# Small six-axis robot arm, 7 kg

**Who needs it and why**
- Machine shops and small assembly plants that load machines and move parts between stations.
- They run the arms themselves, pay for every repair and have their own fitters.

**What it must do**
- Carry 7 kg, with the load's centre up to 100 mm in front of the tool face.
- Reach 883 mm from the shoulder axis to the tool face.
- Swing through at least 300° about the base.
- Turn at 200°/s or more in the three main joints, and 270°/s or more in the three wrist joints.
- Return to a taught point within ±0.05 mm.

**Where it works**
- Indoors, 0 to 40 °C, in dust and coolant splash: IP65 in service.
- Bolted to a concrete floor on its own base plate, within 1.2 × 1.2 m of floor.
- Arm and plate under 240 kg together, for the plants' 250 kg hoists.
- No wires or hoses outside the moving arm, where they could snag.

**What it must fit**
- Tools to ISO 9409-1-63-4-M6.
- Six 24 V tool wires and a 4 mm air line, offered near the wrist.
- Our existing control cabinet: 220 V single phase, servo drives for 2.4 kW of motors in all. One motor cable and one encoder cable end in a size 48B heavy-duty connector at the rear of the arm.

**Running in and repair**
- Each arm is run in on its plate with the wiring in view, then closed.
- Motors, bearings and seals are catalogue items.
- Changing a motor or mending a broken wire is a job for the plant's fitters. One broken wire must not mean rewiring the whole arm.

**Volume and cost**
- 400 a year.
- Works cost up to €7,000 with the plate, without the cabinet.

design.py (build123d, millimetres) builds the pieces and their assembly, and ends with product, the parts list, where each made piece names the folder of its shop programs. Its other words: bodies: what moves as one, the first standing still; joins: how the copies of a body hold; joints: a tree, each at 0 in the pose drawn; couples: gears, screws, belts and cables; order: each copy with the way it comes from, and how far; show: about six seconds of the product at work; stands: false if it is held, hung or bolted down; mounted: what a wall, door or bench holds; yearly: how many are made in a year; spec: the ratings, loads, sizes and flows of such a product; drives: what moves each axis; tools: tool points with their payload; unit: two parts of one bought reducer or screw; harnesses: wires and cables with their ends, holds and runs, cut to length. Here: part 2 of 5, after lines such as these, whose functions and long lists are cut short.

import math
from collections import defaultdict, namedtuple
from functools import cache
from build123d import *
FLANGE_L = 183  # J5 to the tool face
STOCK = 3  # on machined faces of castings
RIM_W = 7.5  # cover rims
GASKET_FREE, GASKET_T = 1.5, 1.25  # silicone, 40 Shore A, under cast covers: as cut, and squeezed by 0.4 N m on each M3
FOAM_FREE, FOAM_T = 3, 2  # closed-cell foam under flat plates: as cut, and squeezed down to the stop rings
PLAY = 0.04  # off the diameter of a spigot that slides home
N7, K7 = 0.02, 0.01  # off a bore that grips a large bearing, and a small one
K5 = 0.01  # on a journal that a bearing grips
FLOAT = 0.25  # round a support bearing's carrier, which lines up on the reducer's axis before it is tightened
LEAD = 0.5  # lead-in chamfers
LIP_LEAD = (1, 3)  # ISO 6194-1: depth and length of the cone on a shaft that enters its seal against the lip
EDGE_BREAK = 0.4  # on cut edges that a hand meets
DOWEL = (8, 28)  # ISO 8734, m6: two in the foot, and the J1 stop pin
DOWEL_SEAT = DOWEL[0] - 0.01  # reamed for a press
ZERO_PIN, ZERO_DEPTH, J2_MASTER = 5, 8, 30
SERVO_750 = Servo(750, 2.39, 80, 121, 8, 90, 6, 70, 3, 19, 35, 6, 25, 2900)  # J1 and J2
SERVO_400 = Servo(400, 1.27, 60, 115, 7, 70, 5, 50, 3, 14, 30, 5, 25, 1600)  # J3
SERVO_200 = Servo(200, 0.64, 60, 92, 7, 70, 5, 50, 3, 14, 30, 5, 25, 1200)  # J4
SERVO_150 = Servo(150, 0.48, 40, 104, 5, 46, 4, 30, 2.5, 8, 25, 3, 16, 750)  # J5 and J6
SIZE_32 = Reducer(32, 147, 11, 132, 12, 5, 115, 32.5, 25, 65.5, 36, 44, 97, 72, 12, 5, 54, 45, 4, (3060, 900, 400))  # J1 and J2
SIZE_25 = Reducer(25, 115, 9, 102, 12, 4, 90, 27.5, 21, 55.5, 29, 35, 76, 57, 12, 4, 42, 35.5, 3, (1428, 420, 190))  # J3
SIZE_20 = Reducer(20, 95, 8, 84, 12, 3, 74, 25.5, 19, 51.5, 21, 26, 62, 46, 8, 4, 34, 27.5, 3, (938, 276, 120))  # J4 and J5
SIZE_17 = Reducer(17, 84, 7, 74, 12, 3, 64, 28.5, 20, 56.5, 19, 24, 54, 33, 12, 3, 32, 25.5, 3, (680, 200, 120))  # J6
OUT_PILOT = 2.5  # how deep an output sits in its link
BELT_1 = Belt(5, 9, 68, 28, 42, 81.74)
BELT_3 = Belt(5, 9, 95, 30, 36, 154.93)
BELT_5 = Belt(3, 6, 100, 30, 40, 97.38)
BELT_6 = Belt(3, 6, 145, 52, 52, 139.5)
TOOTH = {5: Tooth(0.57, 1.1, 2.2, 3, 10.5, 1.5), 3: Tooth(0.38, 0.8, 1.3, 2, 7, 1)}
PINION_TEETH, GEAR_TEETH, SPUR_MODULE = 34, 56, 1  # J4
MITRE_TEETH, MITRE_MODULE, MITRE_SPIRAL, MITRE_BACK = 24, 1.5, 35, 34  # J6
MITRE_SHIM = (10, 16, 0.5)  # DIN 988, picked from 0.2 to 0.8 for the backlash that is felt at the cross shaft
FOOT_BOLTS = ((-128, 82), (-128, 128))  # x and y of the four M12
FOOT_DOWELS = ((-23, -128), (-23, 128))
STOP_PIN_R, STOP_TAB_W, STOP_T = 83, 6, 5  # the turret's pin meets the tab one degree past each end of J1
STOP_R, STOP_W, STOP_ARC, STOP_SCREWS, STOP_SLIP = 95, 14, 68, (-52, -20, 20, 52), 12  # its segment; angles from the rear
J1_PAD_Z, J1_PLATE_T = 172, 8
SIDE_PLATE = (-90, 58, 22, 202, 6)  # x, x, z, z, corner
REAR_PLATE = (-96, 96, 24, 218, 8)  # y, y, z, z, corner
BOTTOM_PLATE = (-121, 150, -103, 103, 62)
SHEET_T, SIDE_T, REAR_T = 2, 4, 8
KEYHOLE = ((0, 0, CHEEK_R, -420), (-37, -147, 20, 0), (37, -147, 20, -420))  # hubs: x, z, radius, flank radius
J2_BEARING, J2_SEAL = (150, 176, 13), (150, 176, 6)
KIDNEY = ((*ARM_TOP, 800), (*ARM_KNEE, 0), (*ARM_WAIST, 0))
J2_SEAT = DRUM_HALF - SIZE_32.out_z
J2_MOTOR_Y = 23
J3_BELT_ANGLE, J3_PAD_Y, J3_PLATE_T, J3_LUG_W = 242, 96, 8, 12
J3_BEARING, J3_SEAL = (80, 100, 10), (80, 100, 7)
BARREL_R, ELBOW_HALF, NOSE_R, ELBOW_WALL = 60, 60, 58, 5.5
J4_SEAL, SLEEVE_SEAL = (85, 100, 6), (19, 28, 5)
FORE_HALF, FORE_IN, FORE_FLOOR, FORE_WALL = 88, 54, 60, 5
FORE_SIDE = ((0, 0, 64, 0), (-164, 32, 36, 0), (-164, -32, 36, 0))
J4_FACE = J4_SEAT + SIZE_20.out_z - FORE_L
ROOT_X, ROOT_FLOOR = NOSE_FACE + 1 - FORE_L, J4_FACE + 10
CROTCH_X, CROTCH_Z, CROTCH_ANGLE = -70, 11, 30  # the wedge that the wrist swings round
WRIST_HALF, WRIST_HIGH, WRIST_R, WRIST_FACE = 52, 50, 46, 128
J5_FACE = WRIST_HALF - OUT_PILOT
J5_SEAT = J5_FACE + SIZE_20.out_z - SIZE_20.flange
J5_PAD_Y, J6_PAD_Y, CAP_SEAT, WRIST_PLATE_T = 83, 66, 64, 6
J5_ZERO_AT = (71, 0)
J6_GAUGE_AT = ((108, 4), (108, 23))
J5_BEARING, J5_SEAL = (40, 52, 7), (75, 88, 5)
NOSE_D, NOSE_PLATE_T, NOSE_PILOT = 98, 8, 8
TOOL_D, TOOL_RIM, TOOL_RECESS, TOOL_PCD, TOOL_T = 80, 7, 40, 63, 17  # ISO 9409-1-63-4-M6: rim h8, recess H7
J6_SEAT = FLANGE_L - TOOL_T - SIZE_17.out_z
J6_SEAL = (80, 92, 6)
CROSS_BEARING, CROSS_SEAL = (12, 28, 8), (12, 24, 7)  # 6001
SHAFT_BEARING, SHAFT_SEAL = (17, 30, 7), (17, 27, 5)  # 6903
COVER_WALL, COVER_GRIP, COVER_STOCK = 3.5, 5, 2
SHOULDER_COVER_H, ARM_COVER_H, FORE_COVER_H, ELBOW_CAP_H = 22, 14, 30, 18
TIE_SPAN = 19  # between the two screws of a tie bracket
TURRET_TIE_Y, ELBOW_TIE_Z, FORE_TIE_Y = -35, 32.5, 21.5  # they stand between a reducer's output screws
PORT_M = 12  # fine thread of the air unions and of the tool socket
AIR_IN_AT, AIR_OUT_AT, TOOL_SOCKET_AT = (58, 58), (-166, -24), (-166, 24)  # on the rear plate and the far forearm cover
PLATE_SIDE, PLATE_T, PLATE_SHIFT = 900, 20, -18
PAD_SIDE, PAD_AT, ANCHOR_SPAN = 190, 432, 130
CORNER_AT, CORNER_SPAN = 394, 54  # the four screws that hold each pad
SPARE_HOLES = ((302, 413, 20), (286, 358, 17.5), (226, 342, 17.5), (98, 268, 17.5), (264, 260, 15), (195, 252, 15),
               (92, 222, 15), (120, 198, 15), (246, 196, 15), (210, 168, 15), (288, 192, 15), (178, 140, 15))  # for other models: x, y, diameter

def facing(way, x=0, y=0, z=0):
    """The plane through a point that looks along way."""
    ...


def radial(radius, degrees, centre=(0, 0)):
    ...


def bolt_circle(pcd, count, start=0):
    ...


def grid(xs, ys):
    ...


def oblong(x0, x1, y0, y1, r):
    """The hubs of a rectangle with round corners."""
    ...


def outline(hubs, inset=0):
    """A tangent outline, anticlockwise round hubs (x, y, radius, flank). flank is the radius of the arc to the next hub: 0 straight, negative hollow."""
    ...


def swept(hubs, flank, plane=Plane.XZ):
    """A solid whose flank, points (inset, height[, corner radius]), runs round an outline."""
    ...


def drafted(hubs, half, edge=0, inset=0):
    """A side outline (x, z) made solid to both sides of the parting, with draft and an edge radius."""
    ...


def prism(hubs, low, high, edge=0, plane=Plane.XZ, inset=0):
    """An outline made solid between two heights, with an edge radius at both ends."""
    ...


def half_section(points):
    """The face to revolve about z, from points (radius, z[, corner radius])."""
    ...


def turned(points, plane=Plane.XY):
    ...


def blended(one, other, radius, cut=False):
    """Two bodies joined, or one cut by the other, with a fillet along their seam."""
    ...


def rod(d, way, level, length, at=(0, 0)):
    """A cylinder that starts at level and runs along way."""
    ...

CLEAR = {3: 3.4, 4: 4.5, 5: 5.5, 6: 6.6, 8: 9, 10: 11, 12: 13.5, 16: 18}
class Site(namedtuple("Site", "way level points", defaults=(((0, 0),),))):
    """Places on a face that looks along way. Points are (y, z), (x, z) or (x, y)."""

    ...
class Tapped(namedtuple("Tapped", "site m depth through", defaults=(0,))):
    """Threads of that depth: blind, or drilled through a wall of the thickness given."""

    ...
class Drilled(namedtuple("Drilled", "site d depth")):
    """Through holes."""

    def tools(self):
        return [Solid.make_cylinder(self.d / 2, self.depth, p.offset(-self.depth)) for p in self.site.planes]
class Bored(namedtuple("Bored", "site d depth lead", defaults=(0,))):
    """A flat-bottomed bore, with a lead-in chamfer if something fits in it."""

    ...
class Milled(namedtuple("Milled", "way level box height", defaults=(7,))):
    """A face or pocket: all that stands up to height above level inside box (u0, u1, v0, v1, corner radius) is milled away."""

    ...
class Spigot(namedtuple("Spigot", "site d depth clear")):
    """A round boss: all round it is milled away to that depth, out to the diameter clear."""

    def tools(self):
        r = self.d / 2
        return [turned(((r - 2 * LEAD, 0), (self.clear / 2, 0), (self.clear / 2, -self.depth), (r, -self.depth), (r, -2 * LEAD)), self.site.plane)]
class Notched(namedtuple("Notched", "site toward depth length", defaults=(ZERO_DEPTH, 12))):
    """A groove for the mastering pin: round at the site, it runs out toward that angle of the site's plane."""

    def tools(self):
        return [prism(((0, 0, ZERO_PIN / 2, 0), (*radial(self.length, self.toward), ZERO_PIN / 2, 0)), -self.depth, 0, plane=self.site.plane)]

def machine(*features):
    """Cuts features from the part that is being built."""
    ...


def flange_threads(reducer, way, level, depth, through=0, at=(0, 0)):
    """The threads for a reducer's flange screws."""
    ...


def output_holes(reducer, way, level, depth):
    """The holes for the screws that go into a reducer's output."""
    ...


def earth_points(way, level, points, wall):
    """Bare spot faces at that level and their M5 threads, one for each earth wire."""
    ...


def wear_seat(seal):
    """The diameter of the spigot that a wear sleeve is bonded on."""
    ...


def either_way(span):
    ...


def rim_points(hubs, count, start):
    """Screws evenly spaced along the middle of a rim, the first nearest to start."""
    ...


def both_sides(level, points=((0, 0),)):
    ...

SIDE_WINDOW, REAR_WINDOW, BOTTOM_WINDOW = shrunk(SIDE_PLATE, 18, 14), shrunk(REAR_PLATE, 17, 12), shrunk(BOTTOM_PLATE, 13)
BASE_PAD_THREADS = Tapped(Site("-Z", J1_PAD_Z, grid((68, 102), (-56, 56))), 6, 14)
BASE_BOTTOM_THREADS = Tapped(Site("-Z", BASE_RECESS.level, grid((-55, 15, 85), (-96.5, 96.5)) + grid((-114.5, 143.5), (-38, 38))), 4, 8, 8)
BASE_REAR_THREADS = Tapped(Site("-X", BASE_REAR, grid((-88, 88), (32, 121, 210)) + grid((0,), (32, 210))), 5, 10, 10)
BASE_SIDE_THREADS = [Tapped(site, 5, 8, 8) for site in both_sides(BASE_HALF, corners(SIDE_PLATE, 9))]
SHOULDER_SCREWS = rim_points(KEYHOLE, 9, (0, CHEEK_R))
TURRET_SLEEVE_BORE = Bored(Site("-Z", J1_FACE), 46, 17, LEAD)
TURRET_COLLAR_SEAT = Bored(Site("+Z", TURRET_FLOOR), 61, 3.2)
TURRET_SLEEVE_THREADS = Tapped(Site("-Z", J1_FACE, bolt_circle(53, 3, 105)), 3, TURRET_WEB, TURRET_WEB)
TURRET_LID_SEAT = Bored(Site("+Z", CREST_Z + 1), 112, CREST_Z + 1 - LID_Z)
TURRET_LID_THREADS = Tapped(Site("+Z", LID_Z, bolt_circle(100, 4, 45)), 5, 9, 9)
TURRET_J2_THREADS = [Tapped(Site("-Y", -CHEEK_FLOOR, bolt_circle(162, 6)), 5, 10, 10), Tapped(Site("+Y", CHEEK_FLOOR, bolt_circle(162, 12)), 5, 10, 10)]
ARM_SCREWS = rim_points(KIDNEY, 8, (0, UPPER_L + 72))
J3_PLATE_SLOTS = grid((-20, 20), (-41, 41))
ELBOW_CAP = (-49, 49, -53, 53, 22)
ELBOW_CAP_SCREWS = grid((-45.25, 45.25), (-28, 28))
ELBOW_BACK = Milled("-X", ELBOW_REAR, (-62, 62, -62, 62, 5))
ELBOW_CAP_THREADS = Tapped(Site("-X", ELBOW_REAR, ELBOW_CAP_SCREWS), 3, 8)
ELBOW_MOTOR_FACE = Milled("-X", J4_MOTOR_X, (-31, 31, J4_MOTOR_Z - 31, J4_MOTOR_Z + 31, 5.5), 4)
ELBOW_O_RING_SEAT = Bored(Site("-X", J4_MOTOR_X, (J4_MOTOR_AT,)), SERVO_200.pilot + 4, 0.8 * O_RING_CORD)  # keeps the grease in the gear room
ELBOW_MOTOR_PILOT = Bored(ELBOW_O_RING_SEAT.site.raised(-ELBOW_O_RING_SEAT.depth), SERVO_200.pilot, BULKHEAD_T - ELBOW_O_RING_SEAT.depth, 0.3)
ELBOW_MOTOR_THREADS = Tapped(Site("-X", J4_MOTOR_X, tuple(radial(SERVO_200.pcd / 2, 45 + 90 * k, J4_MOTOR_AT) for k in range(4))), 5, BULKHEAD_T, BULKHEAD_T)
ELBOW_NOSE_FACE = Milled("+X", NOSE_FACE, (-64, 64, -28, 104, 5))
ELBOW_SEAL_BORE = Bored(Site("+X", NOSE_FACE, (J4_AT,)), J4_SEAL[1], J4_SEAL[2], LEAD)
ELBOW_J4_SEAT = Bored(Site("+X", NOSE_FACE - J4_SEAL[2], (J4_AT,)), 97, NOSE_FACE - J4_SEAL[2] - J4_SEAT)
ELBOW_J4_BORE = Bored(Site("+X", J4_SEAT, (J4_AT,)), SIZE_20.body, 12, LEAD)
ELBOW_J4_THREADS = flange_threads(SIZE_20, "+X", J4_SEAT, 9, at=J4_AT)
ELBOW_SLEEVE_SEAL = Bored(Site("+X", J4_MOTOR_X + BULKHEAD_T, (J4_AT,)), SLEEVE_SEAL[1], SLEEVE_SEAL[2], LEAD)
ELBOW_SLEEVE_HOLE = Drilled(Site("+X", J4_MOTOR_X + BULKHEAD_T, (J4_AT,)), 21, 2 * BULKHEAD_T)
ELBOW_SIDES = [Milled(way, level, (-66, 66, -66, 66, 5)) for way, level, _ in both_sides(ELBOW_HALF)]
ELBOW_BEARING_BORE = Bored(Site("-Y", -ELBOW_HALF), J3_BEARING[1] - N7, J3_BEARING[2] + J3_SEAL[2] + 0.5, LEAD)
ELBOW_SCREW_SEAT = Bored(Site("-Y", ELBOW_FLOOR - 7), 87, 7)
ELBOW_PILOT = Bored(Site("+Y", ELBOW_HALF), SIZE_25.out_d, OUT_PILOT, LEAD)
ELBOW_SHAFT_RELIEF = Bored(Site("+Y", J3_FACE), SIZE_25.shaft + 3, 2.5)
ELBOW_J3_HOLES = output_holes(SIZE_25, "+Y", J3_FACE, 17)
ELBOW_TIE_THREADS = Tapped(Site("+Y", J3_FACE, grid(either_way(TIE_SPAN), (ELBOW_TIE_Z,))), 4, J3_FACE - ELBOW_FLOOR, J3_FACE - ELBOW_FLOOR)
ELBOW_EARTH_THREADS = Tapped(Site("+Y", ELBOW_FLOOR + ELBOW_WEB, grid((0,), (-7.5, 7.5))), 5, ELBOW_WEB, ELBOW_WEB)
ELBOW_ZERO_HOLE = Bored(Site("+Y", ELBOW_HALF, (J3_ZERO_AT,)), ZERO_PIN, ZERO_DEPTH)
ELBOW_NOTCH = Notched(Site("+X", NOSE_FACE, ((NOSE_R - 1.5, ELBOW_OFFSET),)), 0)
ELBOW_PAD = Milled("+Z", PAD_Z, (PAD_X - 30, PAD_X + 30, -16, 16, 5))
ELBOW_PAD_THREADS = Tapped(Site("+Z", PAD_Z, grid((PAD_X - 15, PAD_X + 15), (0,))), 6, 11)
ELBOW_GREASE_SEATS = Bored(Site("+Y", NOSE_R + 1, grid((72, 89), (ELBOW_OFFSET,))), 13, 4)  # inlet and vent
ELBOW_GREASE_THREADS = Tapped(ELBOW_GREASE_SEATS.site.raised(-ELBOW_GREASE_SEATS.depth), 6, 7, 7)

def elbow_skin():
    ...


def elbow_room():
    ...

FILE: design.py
def make_elbow():
    with BuildPart() as elbow:
        add(elbow_skin())
        add(elbow_room(), mode=Mode.SUBTRACT)
        machine(*ELBOW_SIDES, ELBOW_BEARING_BORE, ELBOW_SCREW_SEAT, ELBOW_PILOT, ELBOW_SHAFT_RELIEF, ELBOW_J3_HOLES, ELBOW_GREASE_SEATS, ELBOW_GREASE_THREADS)
        machine(ELBOW_BACK, ELBOW_CAP_THREADS, ELBOW_MOTOR_FACE, ELBOW_O_RING_SEAT, ELBOW_MOTOR_PILOT, ELBOW_MOTOR_THREADS)
        machine(ELBOW_NOSE_FACE, ELBOW_SEAL_BORE, ELBOW_J4_SEAT, ELBOW_J4_BORE, ELBOW_J4_THREADS, ELBOW_SLEEVE_SEAL, ELBOW_SLEEVE_HOLE)
        machine(ELBOW_TIE_THREADS, ELBOW_EARTH_THREADS, ELBOW_ZERO_HOLE, ELBOW_NOTCH)
        machine(ELBOW_PAD, ELBOW_PAD_THREADS)
    return elbow.part


# ================================================================ forearm
FORE_SCREWS = rim_points(FORE_SIDE, 7, (64, 0))
WRIST_PLATE_SLOTS = grid((-18, 18), (-48, 48))
CROTCH_R = 8
CROTCH_HUB = (CROTCH_X - CROTCH_R, CROTCH_Z - CROTCH_R * math.tan(math.radians(CROTCH_ANGLE / 2)))
CROTCH_FAR = radial(100, 90 + CROTCH_ANGLE, radial(20 + CROTCH_R, CROTCH_ANGLE, CROTCH_HUB))
WRIST_GAP = ((80, -110, 20, 0), (80, 110, 20, 0), (*CROTCH_FAR, 20, 0), (*CROTCH_HUB, -CROTCH_R, 0), (CROTCH_HUB[0], -CROTCH_HUB[1], -CROTCH_R, 0), (CROTCH_FAR[0], -CROTCH_FAR[1], 20, 0))
ROOT_ROWS = ((ROOT_X - STOCK, 57.8, 57.7), (-213, 60, 58), (-196, 68, 59), (-170, 84, 61))  # x, half width, half height
J4_TRACK = J4_SEAL[2] + 2  # length of the seal's spigot
FORE_SOLE = Bored(Site("-X", ROOT_X - J4_TRACK - 4), 96, 4)
FORE_SPIGOT = Spigot(Site("-X", ROOT_X - J4_TRACK), wear_seat(J4_SEAL), J4_TRACK, 2 * NOSE_R + 6)
FORE_RELIEF = Bored(FORE_SPIGOT.site, SIZE_20.body + 2, J4_FACE - OUT_PILOT - FORE_SPIGOT.site.level)
FORE_PILOT = Bored(Site("-X", J4_FACE - OUT_PILOT), SIZE_20.out_d, OUT_PILOT, LEAD)
FORE_SLEEVE_BORE = Bored(Site("-X", J4_FACE), 28, 14, LEAD)
FORE_J4_HOLES = output_holes(SIZE_20, "-X", J4_FACE, 14)
FORE_TIE_THREADS = Tapped(Site("-X", J4_FACE, grid((FORE_TIE_Y,), either_way(TIE_SPAN))), 4, ROOT_FLOOR - J4_FACE, ROOT_FLOOR - J4_FACE)
FORE_NOTCH = Notched(Site("-X", ROOT_X, ((ELBOW_NOTCH.site.points[0][0], 0),)), 0)
FORE_ZERO_HOLE = Drilled(Site("+Y", FORE_IN + 11, (J5_ZERO_AT,)), ZERO_PIN, 10)
FORE_EARTH_SEAT, FORE_EARTH_THREAD = earth_points("+Y", 70, ((-160, -53),), 8)
FORE_SCREW_SEAT = Bored(Site("+X", ROOT_FLOOR + 4), 58, 4)
FORE_COLLAR_SEAT = Bored(Site("+X", ROOT_FLOOR), 34, 2.2)
FORE_RIMS = [Milled(way, level, (-210, 75, -75, 75, 5)) for way, level, _ in both_sides(FORE_HALF)]
FORE_COVER_THREADS = [Tapped(site, 3, 8) for site in both_sides(FORE_HALF, FORE_SCREWS)]
FORE_CAP_SEAT = Bored(Site("-Y", -CAP_SEAT - 4), 112, 4)
FORE_CAP_BORE = Bored(Site("-Y", -CAP_SEAT), J5_SEAL[1], CAP_SEAT - FORE_IN, LEAD)
FORE_CAP_THREADS = Tapped(Site("-Y", -CAP_SEAT, bolt_circle(100, 6, 30)), 4, 6)
FORE_J5_SEAT = Bored(Site("+Y", J5_SEAT + 4), 102, 4)
FORE_J5_BORE = Bored(Site("+Y", J5_SEAT), SIZE_20.body, J5_SEAT - FORE_IN, LEAD)
FORE_J5_THREADS = flange_threads(SIZE_20, "+Y", J5_SEAT, J5_SEAT - FORE_IN, J5_SEAT - FORE_IN)
WRIST_MOTORS = (("-Y", -J6_PAD_Y, -BELT_6.centres), ("+Y", J5_PAD_Y, -BELT_5.centres))
FORE_PADS = [Milled(way, level, (x - 36, x + 36, -57, 57, 5.5), 4) for way, level, x in WRIST_MOTORS]
FORE_PAD_THREADS = [Tapped(Site(way, level, tuple((x + u, v) for u, v in WRIST_PLATE_SLOTS)), 4, 8, 8) for way, level, x in WRIST_MOTORS]
FORE_LID_THREADS = Tapped(Site("+X", CROTCH_X, grid((-38, 38), (0,))), 3, FORE_WALL, FORE_WALL)


@cache
def fore_blank():
    """The forearm before the fork is taken out."""
    root = Solid.make_loft([Wire([Edge.make_ellipse(y, z, Plane.YZ.offset(x))]) for x, y, z in ROOT_ROWS])
    return blended(drafted(FORE_SIDE, FORE_HALF + STOCK), root, 12)


@cache
def fore_skin():
    with BuildPart() as skin:
        add(blended(fore_blank(), prism(WRIST_GAP, -FORE_IN, FORE_IN, 4), 3, cut=True))
        add(rod(FORE_SPIGOT.d + 2 * STOCK, "-X", ROOT_X, J4_TRACK + STOCK))
        add(prism(((*J5_ZERO_AT, 6, 0), (J5_ZERO_AT[0] - 20, 0, 11, 0)), -FORE_ZERO_HOLE.site.level, FORE_ZERO_HOLE.depth - FORE_ZERO_HOLE.site.level))
    return skin.solid()


@cache
def fore_room():
    with BuildPart() as room:
        add(prism(FORE_SIDE, -FORE_HALF - 4, FORE_HALF + 4, inset=RIM_W))
        add(drafted(FORE_SIDE, FORE_HALF - 14, 3, FORE_WALL))
        add(prism(WRIST_GAP, -FORE_FLOOR, FORE_FLOOR, 9, inset=-FORE_WALL), mode=Mode.SUBTRACT)
        add(rod(124, "-Y", -FORE_IN, CAP_SEAT + STOCK - FORE_IN), mode=Mode.SUBTRACT)
        add(rod(98, "+Y", FORE_IN, J5_SEAT + STOCK - FORE_IN), mode=Mode.SUBTRACT)
        add(rod(J5_SEAL[1] - 2 * STOCK, "-Y", 4 - FORE_IN, 30))
        add(rod(SIZE_20.body - 2 * STOCK, "+Y", FORE_IN - 4, 30))
        for way, level, x in WRIST_MOTORS:  # ledges for the motor plates
            for z in (-58, 58):
                add(prism(oblong(-27, 27, -17, 17, 6), -8, STOCK, plane=facing(way, x, level, z)), mode=Mode.SUBTRACT)
        x, z = FORE_EARTH_THREAD.site.points[0]
        add(prism(((x, z, 8, 0), (x, z - 20, 8, 0)), -FORE_EARTH_THREAD.site.level - 1, FORE_EARTH_THREAD.depth - FORE_EARTH_THREAD.site.level), mode=Mode.SUBTRACT)  # earth lug
        add(turned(((0, FORE_SOLE.site.level), (28, FORE_SOLE.site.level), (28, J4_FACE - STOCK), (11, J4_FACE - STOCK), (11, ROOT_FLOOR + STOCK), (28, ROOT_FLOOR + STOCK),
                    (28, ROOT_FLOOR - 1), (50, ROOT_FLOOR - 1, 6), (53, -170), (0, -170)), facing("+X")))
        add(prism(oblong(-31, 31, -31, 31, 20), -95, CROTCH_X + 4, plane=Plane.YZ))  # a driver reaches the J4 screws through here
    return room.solid()


def make_forearm():
    with BuildPart() as forearm:
        add(fore_skin())
        add(fore_room(), mode=Mode.SUBTRACT)
        machine(*FORE_RIMS, *FORE_COVER_THREADS, *FORE_PADS, *FORE_PAD_THREADS, FORE_SCREW_SEAT, FORE_COLLAR_SEAT)
        machine(FORE_CAP_SEAT, FORE_CAP_BORE, FORE_CAP_THREADS, FORE_J5_SEAT, FORE_J5_BORE, FORE_J5_THREADS)
        machine(FORE_SOLE, FORE_SPIGOT, FORE_RELIEF, FORE_PILOT, FORE_SLEEVE_BORE, FORE_J4_HOLES, FORE_LID_THREADS)
        machine(FORE_TIE_THREADS, FORE_NOTCH, FORE_ZERO_HOLE, FORE_EARTH_SEAT, FORE_EARTH_THREAD)
    return forearm.part


# ================================================================ wrist
WRIST_SIDE = ((0, 0, WRIST_R, 0), (70, 20 - WRIST_HIGH, 20, 0), (150, 20 - WRIST_HIGH + 0.5, 20, 0), (150, WRIST_HIGH - 20.5, 20, 0), (70, WRIST_HIGH - 20, 20, 0))
J6_BOSS_X = 36
WRIST_PADS = [Bored(site, 84, 4) for site in both_sides(WRIST_HALF + 4)]
WRIST_CARTRIDGE_BORE = Bored(Site("-Y", -WRIST_HALF), 56, 9, LEAD)
WRIST_CARTRIDGE_THREADS = Tapped(Site("-Y", -WRIST_HALF, bolt_circle(65, 6, 30)), 3, 8, 8)
WRIST_SCREW_SEAT = Bored(Site("-Y", J5_FACE - 12), 55.5, 4)
WRIST_PILOT = Bored(Site("+Y", WRIST_HALF), SIZE_20.out_d, OUT_PILOT, LEAD)
WRIST_SHAFT_RELIEF = Bored(Site("+Y", J5_FACE), SIZE_20.shaft + 3, 2.5)
WRIST_J5_HOLES = output_holes(SIZE_20, "+Y", J5_FACE, 12)
WRIST_FRONT = Milled("+X", WRIST_FACE, (-56, 56, -56, 56, 5))
WRIST_NOSE_BORE = Bored(Site("+X", WRIST_FACE), 76, 10, LEAD)
WRIST_BEARING_BORE = Bored(Site("+X", J6_BOSS_X + 13), 40 + PLAY / 2, 14, LEAD)  # G7: the seal carrier slides in, and floats
WRIST_NOSE_THREADS = Tapped(Site("+X", WRIST_FACE, grid((-41, 41), (-41, 41))), 5, 10)
WRIST_ZERO_HOLES = [Bored(site._replace(points=points), ZERO_PIN, ZERO_DEPTH) for site, points in zip(both_sides(WRIST_HALF - 1), (J6_GAUGE_AT, (J5_ZERO_AT,)))]
# A lip seal on each shaft shuts the mitre gears' room. It is half filled with 180 mL of semi-fluid gear grease, so that they dip in any attitude.
WRIST_GREASE_SEATS = Bored(Site("+Z", WRIST_HIGH, grid((15,), (-20, 20))), 13, 4)  # inlet and vent
WRIST_GREASE_THREADS = Tapped(WRIST_GREASE_SEATS.site.raised(-WRIST_GREASE_SEATS.depth), 6, 7, 7)


@cache
def wrist_skin():
    half = WRIST_HALF + STOCK
    with BuildPart() as skin:
        add(drafted(WRIST_SIDE, WRIST_HALF - 1, 10))
        add(drafted(oblong(-80, WRIST_FACE + STOCK, -80, 80, 5), 60), mode=Mode.INTERSECT)
        add(turned(((0, -half), (34, -half), (40, 4 - WRIST_HALF), (40, WRIST_HALF - 4), (34, half), (0, half)), Plane.XZ))
    return skin.solid()


@cache
def wrist_room():
    with BuildPart() as room:
        add(prism(((0, 0, 39, 0), (25, -30, 10, 0), (25, 30, 10, 0)), -43, 44, 6))
        add(rod(55, "+Y", J5_FACE - 8 - STOCK, 12), mode=Mode.SUBTRACT)
        add(rod(50, "-Y", -30, WRIST_HALF - 26))
        add(prism(oblong(-46, 46, -44, 44, 12), J6_BOSS_X + 6, WRIST_FACE - 16, 5, plane=Plane.YZ))
        add(rod(50, "+X", J6_BOSS_X, 13), mode=Mode.SUBTRACT)  # boss of the bearing
        add(rod(34, "+X", 30, 30))
        add(turned(((0, 100), (43, 100), (43, WRIST_FACE - 9, 3), (35, WRIST_FACE - 9), (35, WRIST_FACE + 6), (0, WRIST_FACE + 6)), facing("+X")) & prism(oblong(-44, 44, -42, 42, 30), 90, 140, plane=Plane.YZ))
        add([Solid.make_cone(7, 6, ZERO_DEPTH + 3, -plane) for holes in WRIST_ZERO_HOLES for plane in holes.site.planes], mode=Mode.SUBTRACT)
    return room.solid()


def make_wrist():
    with BuildPart() as wrist:
        add(wrist_skin())
        add(wrist_room(), mode=Mode.SUBTRACT)
        machine(*WRIST_PADS, WRIST_CARTRIDGE_BORE, WRIST_CARTRIDGE_THREADS, WRIST_SCREW_SEAT, WRIST_PILOT, WRIST_SHAFT_RELIEF, WRIST_J5_HOLES)
        machine(WRIST_FRONT, WRIST_NOSE_BORE, WRIST_BEARING_BORE, WRIST_NOSE_THREADS, *WRIST_ZERO_HOLES, WRIST_GREASE_SEATS, WRIST_GREASE_THREADS)
    return wrist.part


# ================================================================ covers and gaskets (the sealing face on z = 0)
def mirrored(hubs):
    """The outline as seen from the other side."""
    turned_round = hubs[::-1]
    return tuple((x, -y, r, following[3]) for (x, y, r, _), following in zip(turned_round, turned_round[1:] + turned_round[:1]))


class Cover(namedtuple("Cover", "hubs height screws")):
    """A cast dish with a rounded edge, and a sunk seat over a boss at each screw."""

    @property
    def seats(self):
        return Bored(Site("+Z", self.height + 1, self.screws), 9, self.height + 1 - COVER_GRIP)

    @property
    def holes(self):
        return Drilled(Site("+Z", COVER_GRIP, self.screws), CLEAR[3], COVER_GRIP)

    @property
    def edge(self):
        return min(self.height - 5, 13)

    def skin(self):
        top = self.height
        return swept(self.hubs, ((-0.1, -COVER_STOCK), (top / 12, top, self.edge), (top / 12 + self.edge + 1, top)), Plane.XY)

    def room(self):
        top, wall = self.height, COVER_WALL
        dish = swept(self.hubs, ((wall + 1.2, -3), (top / 12 + wall + 1, top - wall, self.edge - wall), (top / 12 + self.edge + 2, top - wall)), Plane.XY)
        return dish - [Solid.make_cone(7, 8.5, top + 2, Plane((x, y, -4))) for x, y in self.screws]

    def finished(self):
        with BuildPart() as cover:
            add(self.skin())
            add(self.room(), mode=Mode.SUBTRACT)
            split(bisect_by=Plane.XY)
            machine(self.seats, self.holes)
        return cover.part

    def gasket(self):
        with BuildPart() as gasket:
            with BuildSketch():
                add(Face(outline(self.hubs), [outline(self.hubs, RIM_W)]))
                with Locations(*self.screws):
                    Circle(CLEAR[3] / 2, mode=Mode.SUBTRACT)
            extrude(amount=GASKET_FREE)
        return gasket.part


SHOULDER_COVER = Cover(KEYHOLE, SHOULDER_COVER_H, SHOULDER_SCREWS)
CABLE_COVER = Cover(KIDNEY, ARM_COVER_H, ARM_SCREWS)
BELT_COVER = Cover(mirrored(KIDNEY), ARM_COVER_H, tuple((x, -z) for x, z in ARM_SCREWS))
FORE_COVER = Cover(FORE_SIDE, FORE_COVER_H, FORE_SCREWS)
ELBOW_COVER = Cover(oblong(*ELBOW_CAP), ELBOW_CAP_H, ELBOW_CAP_SCREWS)
OUTLET_HOLES = Drilled(Site("+Z", FORE_COVER_H, (AIR_OUT_AT, TOOL_SOCKET_AT)), PORT_M + 0.5, COVER_WALL)


def make_shoulder_cover():
    return SHOULDER_COVER.finished()


def make_arm_cable_cover():
    return CABLE_COVER.finished()


def make_arm_belt_cover():
    return BELT_COVER.finished()


def make_forearm_cover():
    return FORE_COVER.finished()


def make_outlet_cover():
    """The forearm's far cover, drilled for the tool's air union and socket."""
    with BuildPart() as cover:
        add(FORE_COVER.finished())
        machine(OUTLET_HOLES)
    return cover.part


def make_elbow_cap():
    return ELBOW_COVER.finished()


def make_shoulder_gasket():
    return SHOULDER_COVER.gasket()


def make_arm_gasket():
    return CABLE_COVER.gasket()


def make_forearm_gasket():
    return FORE_COVER.gasket()


def make_elbow_gasket():
    return ELBOW_COVER.gasket()


# ================================================================ turned pieces (axis z, from z = 0 up)
class Round(namedtuple("Round", "outside bore grooves tip", defaults=((), (), (LEAD, LEAD)))):
    """Steps (diameter, up to z) outside and in the bore, and grooves (diameter, from z, width). Every outer corner is chamfered, the last one outside by tip (depth, length)."""

    @property
    def length(self):
        return self.outside[-1][1]

    def side(self, inner=False):
        """The points (radius, z) of the outside or of the bore, from z = 0 up."""
        steps, into = (self.bore, 1) if inner else (self.outside, -1)
        points, low = [], 0
        for k, (d, high) in enumerate(steps):
            bare = [not 0 <= n < len(steps) or into * (steps[n][0] - d) > 0 for n in (k - 1, k + 1)]
            points += [(d / 2 + into * LEAD, low), (d / 2, low + LEAD)] if bare[0] else [(d / 2, low)]
            depth, length = self.tip if high == self.length and not inner else (LEAD, LEAD)
            points += [(d / 2, high - length), (d / 2 + into * depth, high)] if bare[1] else [(d / 2, high)]
            low = high
        return points or [(0, 0), (0, self.length)]

    def turn(self):
        """Revolves the blank in the part that is being built."""
        revolve(half_section(self.side() + self.side(True)[::-1]), Axis.Z)
        for d, z, width in self.grooves:
            revolve(half_section(((d / 2, z), (d, z), (d, z + width), (d / 2, z + width))), Axis.Z, mode=Mode.SUBTRACT)


def flange_holes(threads, depth, level=0, way="-Z"):
    """Clearance holes in a flange that is screwed to those threads."""
    return Drilled(Site(way, level, threads.site.points), CLEAR[threads.m], depth)


def keyway(shaft, key):
    """Broaches the bore of the part that is being built, toward +x."""
    Box(shaft / 2 + KEY_DEPTH[key][1], key, 200, align=(Align.MIN, Align.CENTER, Align.CENTER), mode=Mode.SUBTRACT)


def key_seat(shaft, z, length):
    """A closed seat for a 3 mm key, toward +x."""
    with Locations(Plane.YZ.offset(shaft / 2 - KEY_DEPTH[3][0]) * Pos(0, z)):
        add(parallel_key(3, length), mode=Mode.SUBTRACT)


KEY_DEPTH = {3: (1.8, 1.4), 5: (3, 2.3), 6: (3.5, 2.8)}  # DIN 6885: in the shaft, in the hub

SHOULDER_TRUNNION = Round(((172, 8), (J2_BEARING[0] - PLAY, 40)), ((140, 40),))
SHOULDER_TRUNNION_HOLES = flange_holes(TURRET_J2_THREADS[0], 8)
SHOULDER_HUB = Round(((172, 8), (J2_SEAL[0] - 1.5 * PLAY, 26)), ((100, 8), (46, 20), (SIZE_32.out_d, 20 + OUT_PILOT), (142, 26)))
SHOULDER_HUB_HOLES = flange_holes(TURRET_J2_THREADS[1], 8), output_holes(SIZE_32, "-Z", 8, 12)
ADAPTER_T, ADAPTER_SPIGOT = J2_SEAT - SIZE_32.depth - J2_MOTOR_Y, 76
MOTOR_ADAPTER = Round(((114, ADAPTER_T), (ADAPTER_SPIGOT - PLAY, ADAPTER_T + 6)), ((SERVO_750.pilot, 4), (62, ADAPTER_T + 6)), ((73.6, ADAPTER_T + 2, 2),))
ADAPTER_HOLES = Drilled(Site("-Z", 0, bolt_circle(100, 4)), CLEAR[5], ADAPTER_T)
ADAPTER_THREADS = Tapped(Site("-Z", 0, bolt_circle(SERVO_750.pcd, 4, 45)), 6, 14, ADAPTER_T)
MOTOR_HUB = Round(((SIZE_32.in_d, 4), (SIZE_32.bore - PLAY, 28)), ((SERVO_750.shaft, 28),))
MOTOR_HUB_HOLES = Drilled(Site("-Z", 0, bolt_circle(SIZE_32.in_pcd, 6)), CLEAR[4], 4)
ELBOW_TRUNNION = Round(((108, 6), (J3_BEARING[0] - PLAY, 57.5)), ((70, 57.5),))
ELBOW_TRUNNION_HOLES = Drilled(Site("-Z", 0, bolt_circle(94, 6, 30)), CLEAR[4], 6)
# Each cable sleeve seats on a sunk collar: the acetal one of J1 is screwed down lightly (0.12 N m), the aluminium one of J4 is pressed in.
WAIST_SLEEVE = Round(((TURRET_COLLAR_SEAT.d - 1, 3), (TURRET_SLEEVE_BORE.d - PLAY, 11), (SIZE_32.bore - 2, 97)), ((28, 97),))
WAIST_SLEEVE_HOLES = Drilled(Site("-Z", 0, tuple((x, -y) for x, y in TURRET_SLEEVE_THREADS.site.points)), CLEAR[3], WAIST_SLEEVE.outside[0][1])
ROLL_SLEEVE = Round(((FORE_COLLAR_SEAT.d - 1, 2), (FORE_SLEEVE_BORE.d + 0.04, 8), (SLEEVE_SEAL[0], 86)), ((15.5, 86),), tip=LIP_LEAD)  # hard anodised for its seal
CARTRIDGE_Y = 36
CARTRIDGE = Round(((40, 8), (WRIST_CARTRIDGE_BORE.d - PLAY, 16), (J5_SEAL[0], 25), (44, 29), (J5_BEARING[0] + K5, 38)), ((28 - K7, 8), (CROSS_SEAL[1], 30), (28 - K7, 38)))
CARTRIDGE_HOLES = flange_holes(WRIST_CARTRIDGE_THREADS, 9, 25, "+Z")
CARTRIDGE_SEATS = Bored(CARTRIDGE_HOLES.site, 6.5, 3.5)
BEARING_CAP = Round(((J5_SEAL[1] - FLOAT, 2), (110, 7), (62, 13)), ((J5_BEARING[1] + PLAY / 2, 11), (48, 13)))  # the outer ring floats, 1 short of the lip
BEARING_CAP_HOLES = flange_holes(FORE_CAP_THREADS, 5, 7, "+Z")
MITRE_FRONT = 14  # from the wrist centre to the inner end of both shafts
MITRE_SEAT = (10 - PLAY / 2, MITRE_BACK + MITRE_SHIM[2] - MITRE_FRONT)
CROSS_SHAFT = Round((MITRE_SEAT, (15, 22), (12 + K5, 62.5), (8 - PLAY / 2, 76.5)), (), ((11.5, 60, 1.1),))
CROSS_SHAFT_KEYS = ((10, 13, 10), (8, 68.5, 10))  # shaft, middle, length
CROSS_SHAFT_THREAD = Tapped(Site("+Z", CROSS_SHAFT.length), 3, 6)
FLANGE_SHAFT = Round((MITRE_SEAT, (17 + K5, 34), (19.5, 88.5), (SIZE_17.in_d + 1, 96.5), (SIZE_17.bore - PLAY, 101.5)))
FLANGE_SHAFT_HOLES = Drilled(Site("+Z", 96.5, bolt_circle(SIZE_17.in_pcd, 6)), CLEAR[3], 8)
FLANGE_SHAFT_BORE = Bored(Site("+Z", FLANGE_SHAFT.length), 12, 64)
# The flange shaft's bearing and seal share a carrier with an O-ring, so the nose goes in and comes out with its gear on.
SEAL_CARRIER = Round(((WRIST_BEARING_BORE.d - PLAY / 2, 13),), ((SHAFT_SEAL[1], 6), (SHAFT_BEARING[1] - K7, 13)), ((37.6, 2, 2),))
NOSE_X = WRIST_FACE - NOSE_PILOT

NOSE_L = FLANGE_L - TOOL_RIM - NOSE_X
NOSE_PLATE = (-51, 51, -WRIST_HIGH, WRIST_HIGH, 10)
WRIST_NOSE = Round(((WRIST_NOSE_BORE.d - PLAY, NOSE_PILOT), (137, NOSE_PILOT + NOSE_PLATE_T), (NOSE_D, NOSE_L)), ((SIZE_17.body, J6_SEAT - NOSE_X), (86, NOSE_L - J6_SEAL[2]), (J6_SEAL[1], NOSE_L)))
NOSE_HOLES = flange_holes(WRIST_NOSE_THREADS, NOSE_PLATE_T, NOSE_PILOT)
NOSE_THREADS = flange_threads(SIZE_17, "+Z", J6_SEAT - NOSE_X, 8.5)
TOOL_L, END_CAP = TOOL_T + OUT_PILOT, (26, 4)  # the cap shuts the bore over the spinning input shaft
TOOL_FLOOR = TOOL_L - 9.5  # leaves 6.5 over the screw heads for a tool's spigot
TOOL_FLANGE = Round(((TOOL_D, TOOL_L),), ((SIZE_17.out_d, OUT_PILOT), (END_CAP[0], TOOL_FLOOR), (TOOL_RECESS, TOOL_L)))
TOOL_HOLES = output_holes(SIZE_17, "+Z", TOOL_FLOOR, TOOL_FLOOR - OUT_PILOT)
TOOL_THREADS = Tapped(Site("+Z", TOOL_L, bolt_circle(TOOL_PCD, 4, 45) + bolt_circle(TOOL_PCD, 2)), 6, 12)  # the standard's four, and two more
TOOL_DOWEL = Bored(Site("+Z", TOOL_L, (radial(TOOL_PCD / 2, 90),)), 6, 7)


def make_shoulder_trunnion():
    with BuildPart() as trunnion:
        SHOULDER_TRUNNION.turn()
        machine(SHOULDER_TRUNNION_HOLES)
    return trunnion.part


def make_shoulder_hub():
    with BuildPart() as hub:
        SHOULDER_HUB.turn()
        machine(*SHOULDER_HUB_HOLES)
    return hub.part


def make_motor_adapter():
    with BuildPart() as adapter:
        MOTOR_ADAPTER.turn()
        machine(ADAPTER_HOLES, ADAPTER_THREADS)
    return adapter.part


def make_motor_hub():
    with BuildPart() as hub:
        MOTOR_HUB.turn()
        machine(MOTOR_HUB_HOLES)
        keyway(SERVO_750.shaft, SERVO_750.key)
    return hub.part


def make_elbow_trunnion():
    with BuildPart() as trunnion:
        ELBOW_TRUNNION.turn()
        machine(ELBOW_TRUNNION_HOLES)
    return trunnion.part


def make_waist_sleeve():
    with BuildPart() as sleeve:
        WAIST_SLEEVE.turn()
        machine(WAIST_SLEEVE_HOLES)
    return sleeve.part


def make_roll_sleeve():
    with BuildPart() as sleeve:
        ROLL_SLEEVE.turn()
    return sleeve.part


def make_bevel_cartridge():
    with BuildPart() as cartridge:
        CARTRIDGE.turn()
        machine(CARTRIDGE_HOLES, CARTRIDGE_SEATS)
    return cartridge.part


def make_bearing_cap():
    with BuildPart() as cap:
        BEARING_CAP.turn()
        machine(BEARING_CAP_HOLES)
    return cap.part


def make_cross_shaft():
    with BuildPart() as shaft:
        CROSS_SHAFT.turn()
        for seat in CROSS_SHAFT_KEYS:
            key_seat(*seat)
        machine(CROSS_SHAFT_THREAD)
    return shaft.part


def make_flange_shaft():
    with BuildPart() as shaft:
        FLANGE_SHAFT.turn()
        key_seat(*CROSS_SHAFT_KEYS[0])
        machine(FLANGE_SHAFT_HOLES, FLANGE_SHAFT_BORE)
    return shaft.part


def make_seal_carrier():
    with BuildPart() as carrier:
        SEAL_CARRIER.turn()
    return carrier.part


def make_wrist_nose():
    with BuildPart() as nose:
        WRIST_NOSE.turn()
        with BuildSketch():
            add(Face(outline(oblong(*NOSE_PLATE))))
        extrude(amount=NOSE_L, mode=Mode.INTERSECT)
        machine(NOSE_HOLES, NOSE_THREADS)
    return nose.part


def make_tool_flange():
    with BuildPart() as flange:
        TOOL_FLANGE.turn()
        machine(TOOL_HOLES, TOOL_THREADS, TOOL_DOWEL)
    return flange.part


# ================================================================ reducer pulleys and spur gears
def pitch_radius(belt, teeth):
    return teeth * belt.pitch / (2 * math.pi)


def cut_grooves(belt, teeth, z):
    """Round-bottomed belt grooves in the part that is being built, the first toward +x."""
    tooth = TOOTH[belt.pitch]
    root = pitch_radius(belt, teeth) - tooth.land - tooth.depth + tooth.width / 2
    groove = Face(outline(((root, 0, tooth.width / 2, 0), (root + 3, 0, tooth.width / 2, 0))))
    extrude([Location((0, 0, z), (0, 0, 360 * k / teeth)) * groove for k in range(teeth)], tooth.face, mode=Mode.SUBTRACT)


class InputPulley(namedtuple("InputPulley", "belt reducer")):
    """Centred on a reducer's input and screwed to it."""

    @property
    def web(self):
        return TOOTH[self.belt.pitch].face + TOOTH[self.belt.pitch].flange

    @property
    def blank(self):
        tooth = TOOTH[self.belt.pitch]
        tips = round(2 * (pitch_radius(self.belt, self.belt.driven) - tooth.land), 2)
        return Round(((tips, tooth.face), (round(tips) + 5, self.web + 3)), ((self.reducer.bore, self.web), (self.reducer.in_d, self.web + 3)))

    @property
    def holes(self):
        return Drilled(Site("-Z", 0, bolt_circle(self.reducer.in_pcd, 6)), CLEAR[self.reducer.in_screw], self.web)

    def finished(self):
        with BuildPart() as pulley:
            self.blank.turn()
            cut_grooves(self.belt, self.belt.driven, 0)
            machine(self.holes)
        return pulley.part


J1_PULLEY, J3_PULLEY, J5_PULLEY = InputPulley(BELT_1, SIZE_32), InputPulley(BELT_3, SIZE_25), InputPulley(BELT_5, SIZE_20)


def make_j1_pulley():
    return J1_PULLEY.finished()


def make_j3_pulley():
    return J3_PULLEY.finished()


def make_j5_pulley():
    return J5_PULLEY.finished()


BACKLASH = 0.06
GEAR_FACE, PINION_FACE = 10, 12
ROLL_GEAR = Round(((SPUR_MODULE * (GEAR_TEETH + 2), GEAR_FACE), (41, 15)), ((35, 4), (SIZE_20.bore, 12), (SIZE_20.in_d, 15)))
ROLL_GEAR_HOLES = Drilled(Site("-Z", 4, bolt_circle(SIZE_20.in_pcd, 6)), CLEAR[3], 8)
ROLL_PINION = Round(((SPUR_MODULE * (PINION_TEETH + 2), PINION_FACE), (29, 20)), ((SERVO_200.shaft, 20),))
PINION_THREAD = Tapped(Site("+X", 14.5, ((0, 16),)), 4, 5.5, 5.5)


def flank_angle(module, teeth, r, backlash):
    """Half the angle that a 20 degree involute tooth fills at radius r."""
    pitch = module * teeth / 2
    base = pitch * math.cos(math.radians(20))
    roll = [math.acos(min(base / at, 1)) for at in (pitch, r)]
    return math.degrees((math.pi * module / 2 - backlash) / (2 * pitch) + math.tan(roll[0]) - roll[0] - math.tan(roll[1]) + roll[1])


def cut_teeth(teeth, face):
    """Involute tooth spaces in the part that is being built; a tooth points to +x."""
    radii = [SPUR_MODULE * (teeth / 2 + h) for h in (-1.25, -0.4, 0.4, 1.1)]
    half = [180 / teeth - flank_angle(SPUR_MODULE, teeth, r, BACKLASH) for r in radii]
    left, right = ([Vector(radial(r, side * a)) for r, a in zip(radii, half)] for side in (-1, 1))
    space = Face(Wire([Edge.make_spline(left), Edge.make_line(left[-1], right[-1]), Edge.make_spline(right[::-1]), Edge.make_line(right[0], left[0])]))
    extrude([Rot(0, 0, 360 * (k + 0.5) / teeth) * space for k in range(teeth)], face, dir=(0, 0, 1), mode=Mode.SUBTRACT)


def make_roll_gear():
    with BuildPart() as gear:
        ROLL_GEAR.turn()
        cut_teeth(GEAR_TEETH, GEAR_FACE)
        machine(ROLL_GEAR_HOLES)
    return gear.part


def make_roll_pinion():
    with BuildPart() as pinion:
        ROLL_PINION.turn()
        cut_teeth(PINION_TEETH, PINION_FACE)
        keyway(SERVO_200.shaft, SERVO_200.key)
        machine(PINION_THREAD)
    return pinion.part


# ================================================================ flat and bent pieces (underside on z = 0)
def flat(hubs, holes=(), windows=()):
    """A blank: its outline, holes as (diameter, points) and windows as hubs."""
    with BuildSketch() as blank:
        add(Face(outline(hubs)))
        for d, points in holes:
            with Locations(*points):
                Circle(d / 2, mode=Mode.SUBTRACT)
        for window in windows:
            add(Face(outline(window)), mode=Mode.SUBTRACT)
    return blank.face()


def plate(blank, thickness, *features):
    with BuildPart() as sheet:
        extrude(blank, thickness)
        if features:
            machine(*features)
    return sheet.part


def slots(points, width, travel):
    return [((x - travel / 2, y, width / 2, 0), (x + travel / 2, y, width / 2, 0)) for x, y in points]


def motor_screws(servo, at=(0, 0)):
    return tuple((at[0] + u, at[1] + v) for u, v in bolt_circle(servo.pcd, 4 if servo.frame > 40 else 2, 45))


SOCKET_AT, SOCKET_CUTOUT, SOCKET_SCREWS = (-34, 121), (-41, 41, -60, 60, 4), grid((-35, 35), (-74, 74))  # heavy-duty bulkhead housing, size 48B
BOARD_AT, BOARD_SIZE, BOARD_SCREWS = (48, 138), (50, 104), grid((-20.5, 20.5), (-47.5, 47.5))
REAR_HOLES = flange_holes(BASE_REAR_THREADS, REAR_T)
REAR_SOCKET_THREADS = Tapped(Site("-Z", 0, tuple((SOCKET_AT[0] + u, SOCKET_AT[1] + v) for u, v in SOCKET_SCREWS)), 6, REAR_T, REAR_T)
REAR_BOARD_THREADS = Tapped(Site("+Z", REAR_T, tuple((BOARD_AT[0] + u, BOARD_AT[1] + v) for u, v in BOARD_SCREWS)), 3, REAR_T, REAR_T)
STOP_RING = (5.3, 8, FOAM_T)  # in the foam round each screw
EARTH_WASHER = (5.3, 10, 1)  # DIN 6798 A
REAR_EARTH_THREAD = Tapped(Site("+Z", REAR_T, ((28, 60),)), 5, REAR_T, REAR_T)


def side_plate_blank():
    return flat(oblong(*SIDE_PLATE), [(CLEAR[5], BASE_SIDE_THREADS[0].site.points)])


def foam_blank(box, window, threads):
    return flat(oblong(*box), [(STOP_RING[1] + 0.2, threads.site.points)], [oblong(*window)])


def side_gasket_blank():
    return foam_blank(SIDE_PLATE, SIDE_WINDOW, BASE_SIDE_THREADS[0])


def bottom_plate_blank():
    return flat(oblong(*BOTTOM_PLATE), [(CLEAR[4], BASE_BOTTOM_THREADS.site.points)])


def bottom_gasket_blank():
    return foam_blank(BOTTOM_PLATE, BOTTOM_WINDOW, BASE_BOTTOM_THREADS)


def rear_plate_blank():
    cutout = tuple((SOCKET_AT[0] + x, SOCKET_AT[1] + y, r, 0) for x, y, r, _ in oblong(*SOCKET_CUTOUT))
    return flat(oblong(*REAR_PLATE), [(OUTLET_HOLES.d, [AIR_IN_AT])], [cutout])


def rear_gasket_blank():
    return foam_blank(REAR_PLATE, REAR_WINDOW, BASE_REAR_THREADS)


def make_side_plate():
    return plate(side_plate_blank(), SIDE_T)


def make_side_gasket():
    return plate(side_gasket_blank(), FOAM_FREE)


def make_bottom_plate():
    return plate(bottom_plate_blank(), SHEET_T)


def make_bottom_gasket():
    return plate(bottom_gasket_blank(), FOAM_FREE)


def make_rear_plate():
    return plate(rear_plate_blank(), REAR_T, REAR_HOLES, REAR_SOCKET_THREADS, REAR_BOARD_THREADS, REAR_EARTH_THREAD)


def make_rear_gasket():
    return plate(rear_gasket_blank(), FOAM_FREE)


def turret_lid_blank():
    with BuildSketch() as blank:
        Circle(TURRET_LID_SEAT.d / 2 - 0.75)
        with Locations(*TURRET_LID_THREADS.site.points):
            Circle(CLEAR[5] / 2, mode=Mode.SUBTRACT)
    return blank.face()


def make_turret_lid():
    return plate(turret_lid_blank(), SHEET_T)


def stop_segment_blank():
    """Its screws hold against the drive's peak torque; in a crash it slips in its slots and brakes the turret."""
    inner = STOP_R - STOP_W / 2
    with BuildSketch() as blank:
        SlotArc(Edge.make_circle(STOP_R, start_angle=180 - STOP_ARC, end_angle=180 + STOP_ARC), STOP_W)
        with Locations((-inner, 0)):
            RectangleRounded(2 * (inner - STOP_PIN_R) + DOWEL[0], STOP_TAB_W, 1)
        fillet([v for v in blank.vertices() if abs(Vector(v).length - inner) < 0.01 and abs(v.Y) < STOP_TAB_W], DOWEL[0] / 2)
        for angle in STOP_SCREWS:
            SlotArc(Edge.make_circle(STOP_R, start_angle=180 + angle - STOP_SLIP, end_angle=180 + angle + STOP_SLIP), CLEAR[5], mode=Mode.SUBTRACT)
    return blank.face()


def make_stop_segment():
    return plate(stop_segment_blank(), STOP_T)


STOP_PAD, STOP_PAD_T = (-18, 18, -30, 30, 4), 5  # NBR, 90 Shore A, where J2 and J3 end backward


def stop_pad_blank():
    return flat(oblong(*STOP_PAD))


def make_stop_pad():
    return plate(stop_pad_blank(), STOP_PAD_T)


# Motor plates slide in their slots to tension the belts. Those in the arm are aluminium, and lead the motor's heat into the casting.
J1_MOTOR_AT = (BELT_1.centres, 0)
J1_PLATE_NOSE = 130
J1_PLATE_THREADS = Tapped(Site("-Z", 0, motor_screws(SERVO_750, J1_MOTOR_AT)), 6, J1_PLATE_T, J1_PLATE_T)
J1_BRACKET_THREADS = Tapped(Site("-Z", 0, grid((21,), either_way(TIE_SPAN))), 4, J1_PLATE_T, J1_PLATE_T)
J1_TENSION_THREAD = Tapped(Site("+X", J1_PLATE_NOSE, ((0, J1_PLATE_T / 2),)), 5, 13, 13)
J3_PLATE_THREADS = Tapped(Site("-Z", 0, motor_screws(SERVO_400)), 5, J3_PLATE_T, J3_PLATE_T)
WRIST_PLATE_THREADS = Tapped(Site("-Z", 0, motor_screws(SERVO_150)), 4, WRIST_PLATE_T, WRIST_PLATE_T)


def j1_motor_plate_blank():
    half = ((20, -12, 6), (64, -56, 12), (102, -56, 12), (J1_PLATE_NOSE - 6, -6, 6))
    hubs = tuple((x, y, r, 0) for x, y, r in half) + tuple((x, -y, r, 0) for x, y, r in half[::-1])
    return flat(hubs, [(SERVO_750.pilot + 0.4, [J1_MOTOR_AT])], slots(BASE_PAD_THREADS.site.points, 7, 4))


def j3_motor_plate_blank():
    return flat(oblong(-32, 32, -48, 48, 9), [(SERVO_400.pilot + 0.3, [(0, 0)])], slots(J3_PLATE_SLOTS, 5.8, 4))


def wrist_motor_plate_blank():
    return flat(oblong(-28, 28, -55, 55, 4), [(SERVO_150.pilot + 0.3, [(0, 0)])], slots(WRIST_PLATE_SLOTS, CLEAR[4], 3))


def make_j1_motor_plate():
    return plate(j1_motor_plate_blank(), J1_PLATE_T, J1_PLATE_THREADS, J1_BRACKET_THREADS, J1_TENSION_THREAD)


def make_j3_motor_plate():
    return plate(j3_motor_plate_blank(), J3_PLATE_T, J3_PLATE_THREADS)


def make_wrist_motor_plate():
    return plate(wrist_motor_plate_blank(), WRIST_PLATE_T, WRIST_PLATE_THREADS)


# Cable brackets: the harness is tied to a waisted tongue.
def shoulder_bracket_blank():
    (x, z) = TURRET_J2_THREADS[0].site.points[5]
    hubs = ((-x, z, 5.5, 86), (x, z, 5.5, 0), (13, -64, -6, 0), (0, -36, 9, 0), (-13, -64, -6, 0))
    return flat(hubs, [(CLEAR[5], [(-x, z), (x, z)])])


def elbow_bracket_blank():
    posts = ELBOW_TRUNNION_HOLES.site.only(2, 3).points
    hubs = ((*posts[0], 6, 53), (*radial(47, 240), 6, 0), (*radial(18, 240), 8, 0), (*radial(33, 208), -6, 0), (*radial(36, 175), -4, 0))
    return flat(hubs, [(CLEAR[4], posts)])


def make_shoulder_bracket():
    return plate(shoulder_bracket_blank(), SHEET_T)


def make_elbow_bracket():
    return plate(elbow_bracket_blank(), SHEET_T)


# Tie brackets have two screws of their own, either side of the origin; the leg stands at +x.
Strip = namedtuple("Strip", "toe heel width waist holes")
WIDE_STRIP = Strip(6, 12, 30, 12, grid((0,), either_way(TIE_SPAN)))
NARROW_STRIP = Strip(15, 56, 11, 8, grid(either_way(TIE_SPAN), (0,)))
BRACKET_T, BRACKET_BEND = 2.5, 1.5
STEP_H, STEP_TIP, STEP_WAIST_X = 22, 30, 23
ANGLE_H, ELBOW_TIE_H, TIE_END = 115, 48, 7  # a tie lies TIE_END from the end of a leg


def tie_notches(strip, along):
    """Where a tongue is waisted for a tie, as hubs in (along it, across it)."""
    return [((along, side * (strip.waist / 2 + 3), 3, 0), (along, side * strip.width, 3, 0)) for side in (-1, 1)]


def bent_strip(strip, *middle):
    """A strip along a middle line (x, z), with the holes for its screws."""
    with BuildPart() as bent:
        with BuildSketch(Plane.XZ):
            with BuildLine():
                FilletPolyline((-strip.toe, BRACKET_T / 2), (strip.heel - BRACKET_T / 2, BRACKET_T / 2), *middle, radius=BRACKET_BEND + BRACKET_T / 2)
            trace(line_width=BRACKET_T)
        extrude(amount=strip.width / 2, both=True)
        machine(Drilled(Site("-Z", 0, strip.holes), CLEAR[4], BRACKET_T))
    return bent.solid()


def angle_strip(strip, height):
    with BuildPart() as bracket:
        add(bent_strip(strip, (strip.heel - BRACKET_T / 2, height)))
        add([prism(notch, -strip.heel, 0, plane=Plane.ZY) for notch in tie_notches(strip, height - TIE_END)], mode=Mode.SUBTRACT)
    return bracket.part


def make_step_bracket():
    top = STEP_H - BRACKET_T / 2
    with BuildPart() as bracket:
        add(bent_strip(WIDE_STRIP, (WIDE_STRIP.heel - BRACKET_T / 2, top), (STEP_TIP, top)))
        add([prism(notch, 0, STEP_H, plane=Plane.XY) for notch in tie_notches(WIDE_STRIP, STEP_WAIST_X)], mode=Mode.SUBTRACT)
    return bracket.part


def make_angle_bracket():
    return angle_strip(WIDE_STRIP, ANGLE_H)


def make_tie_strip():
    """Holds the harness just inside the elbow's window, clear of the J4 motor's way in."""
    return angle_strip(NARROW_STRIP, ELBOW_TIE_H)


# The lid over the driver's window in the forearm's fork
FORK_LID_T, FORK_LID_W, FORK_LID_WING = 1, 92, 28


def make_fork_lid():
    half = CROTCH_HUB[1]
    with BuildPart() as lid:
        with BuildSketch(Plane.YZ):
            with BuildLine():
                for lift in (0, FORK_LID_T):
                    bend = CenterArc((half, -CROTCH_R), CROTCH_R + lift, 90, -CROTCH_ANGLE)
                    Line((0, lift), bend @ 0)
                    wing = PolarLine(bend @ 1, FORK_LID_WING, -CROTCH_ANGLE)
                PolarLine(wing @ 1, FORK_LID_T, -90 - CROTCH_ANGLE)
                Line((0, 0), (0, FORK_LID_T))
            make_face()
            mirror(about=Plane.YZ)
        extrude(amount=FORK_LID_W / 2, both=True)
        with Locations(*FORE_LID_THREADS.site.points):
            Hole(CLEAR[3] / 2)
    return lid.part


# ---------------------------------------------------------------- run-in plate
QUARTERS = grid((-1, 1), (-1, 1))
CORNER_SCREWS = tuple((sx * CORNER_AT + u * CORNER_SPAN / 2, sy * CORNER_AT + v * CORNER_SPAN / 2) for sx, sy in QUARTERS for u, v in QUARTERS)
PLATE_THREADS = Tapped(Site("+Z", PLATE_T, tuple((x - PLATE_SHIFT, y) for x, y in grid(*FOOT_BOLTS))), 12, PLATE_T, PLATE_T)
PLATE_DOWEL_HOLES = Drilled(Site("+Z", PLATE_T, tuple((x - PLATE_SHIFT, y) for x, y in FOOT_DOWELS)), DOWEL_SEAT, PLATE_T)
PAD_THREADS = Tapped(Site("+Z", PLATE_T, tuple((x - PAD_AT, y - PAD_AT) for x, y in CORNER_SCREWS[-4:])), 10, PLATE_T, PLATE_T)
ANCHORS = tuple((u * ANCHOR_SPAN / 2, v * ANCHOR_SPAN / 2) for u, v in QUARTERS[1:])
PLATE_SINK = 22.4


def stand_plate_blank():
    half = PLATE_SIDE / 2
    return flat(oblong(-half, half, -half, half, 14), [(d, grid((-x, x), (-y, y))) for x, y, d in SPARE_HOLES + ((CORNER_AT, CORNER_AT, 20),)])


def floor_pad_blank():
    half = PAD_SIDE / 2
    return flat(oblong(-half, half, -half, half, 8), [(CLEAR[16], ANCHORS)])


def thick_plate(blank):
    """Extrudes a blank in the part that is being built, and breaks the edges of both its faces."""
    chamfer(extrude(blank, PLATE_T).edges().filter_by(Plane.XY), EDGE_BREAK)


def make_stand_plate():
    with BuildPart() as slab:
        thick_plate(stand_plate_blank())
        machine(PLATE_THREADS, PLATE_DOWEL_HOLES)
        with Locations(*[(x, y, PLATE_T) for x, y in CORNER_SCREWS]):
            CounterSinkHole(CLEAR[10] / 2, PLATE_SINK / 2, counter_sink_angle=90)
    return slab.part


def make_floor_pad():
    with BuildPart() as pad:
        thick_plate(floor_pad_blank())
        machine(PAD_THREADS)
    return pad.part


BOARD_T, BOARD_LIFT, STUD_L, CELL_X, CELL_Y = 1.6, 8, 6, 10.5, -14


def make_battery_board():
    with BuildPart() as board:
        with BuildSketch():
            Rectangle(*BOARD_SIZE)
            with Locations(*BOARD_SCREWS):
                Circle(1.6, mode=Mode.SUBTRACT)
            with Locations((-CELL_X, CELL_Y), (CELL_X, CELL_Y)), Locations((-6, 2.75), (6, 49.23)):  # pegs of the cell holders
                Circle(1.32, mode=Mode.SUBTRACT)
        extrude(amount=BOARD_T)
    return board.part


# ================================================================ bought: servo motors (flange face on z = 0, shaft up)
HEAD = {3: 5.5, 4: 7, 5: 8.5, 6: 10, 12: 18}  # socket cap screws
PLUG = {"Mini-Fit 2x3": (14.2, 10, 9), "Micro-Fit 2x3": (10.3, 7.3, 6), "JST GH 7": (10.4, 4.6, 3)}  # socket mouths: long, wide, deep
FIT = 0.02  # what bought spigots and shafts lack of their nominal size


def servo_sections(servo):
    """Where stator and brake end."""
    return -round(0.58 * servo.length), -round(0.8 * servo.length)


def servo_sockets(servo):
    """The plug and the mouth of the power socket and of the encoder socket."""
    if servo.frame == 80:
        return ("Mini-Fit 2x3", facing("+X", 51, -9, -24)), ("JST GH 7", facing("+X", 51, 11, -24))
    back = -servo.length
    return ("Micro-Fit 2x3", facing("-Z", 0, -0.2 * servo.frame, back)), ("JST GH 7", facing("-Z", 0, 0.2 * servo.frame, back))
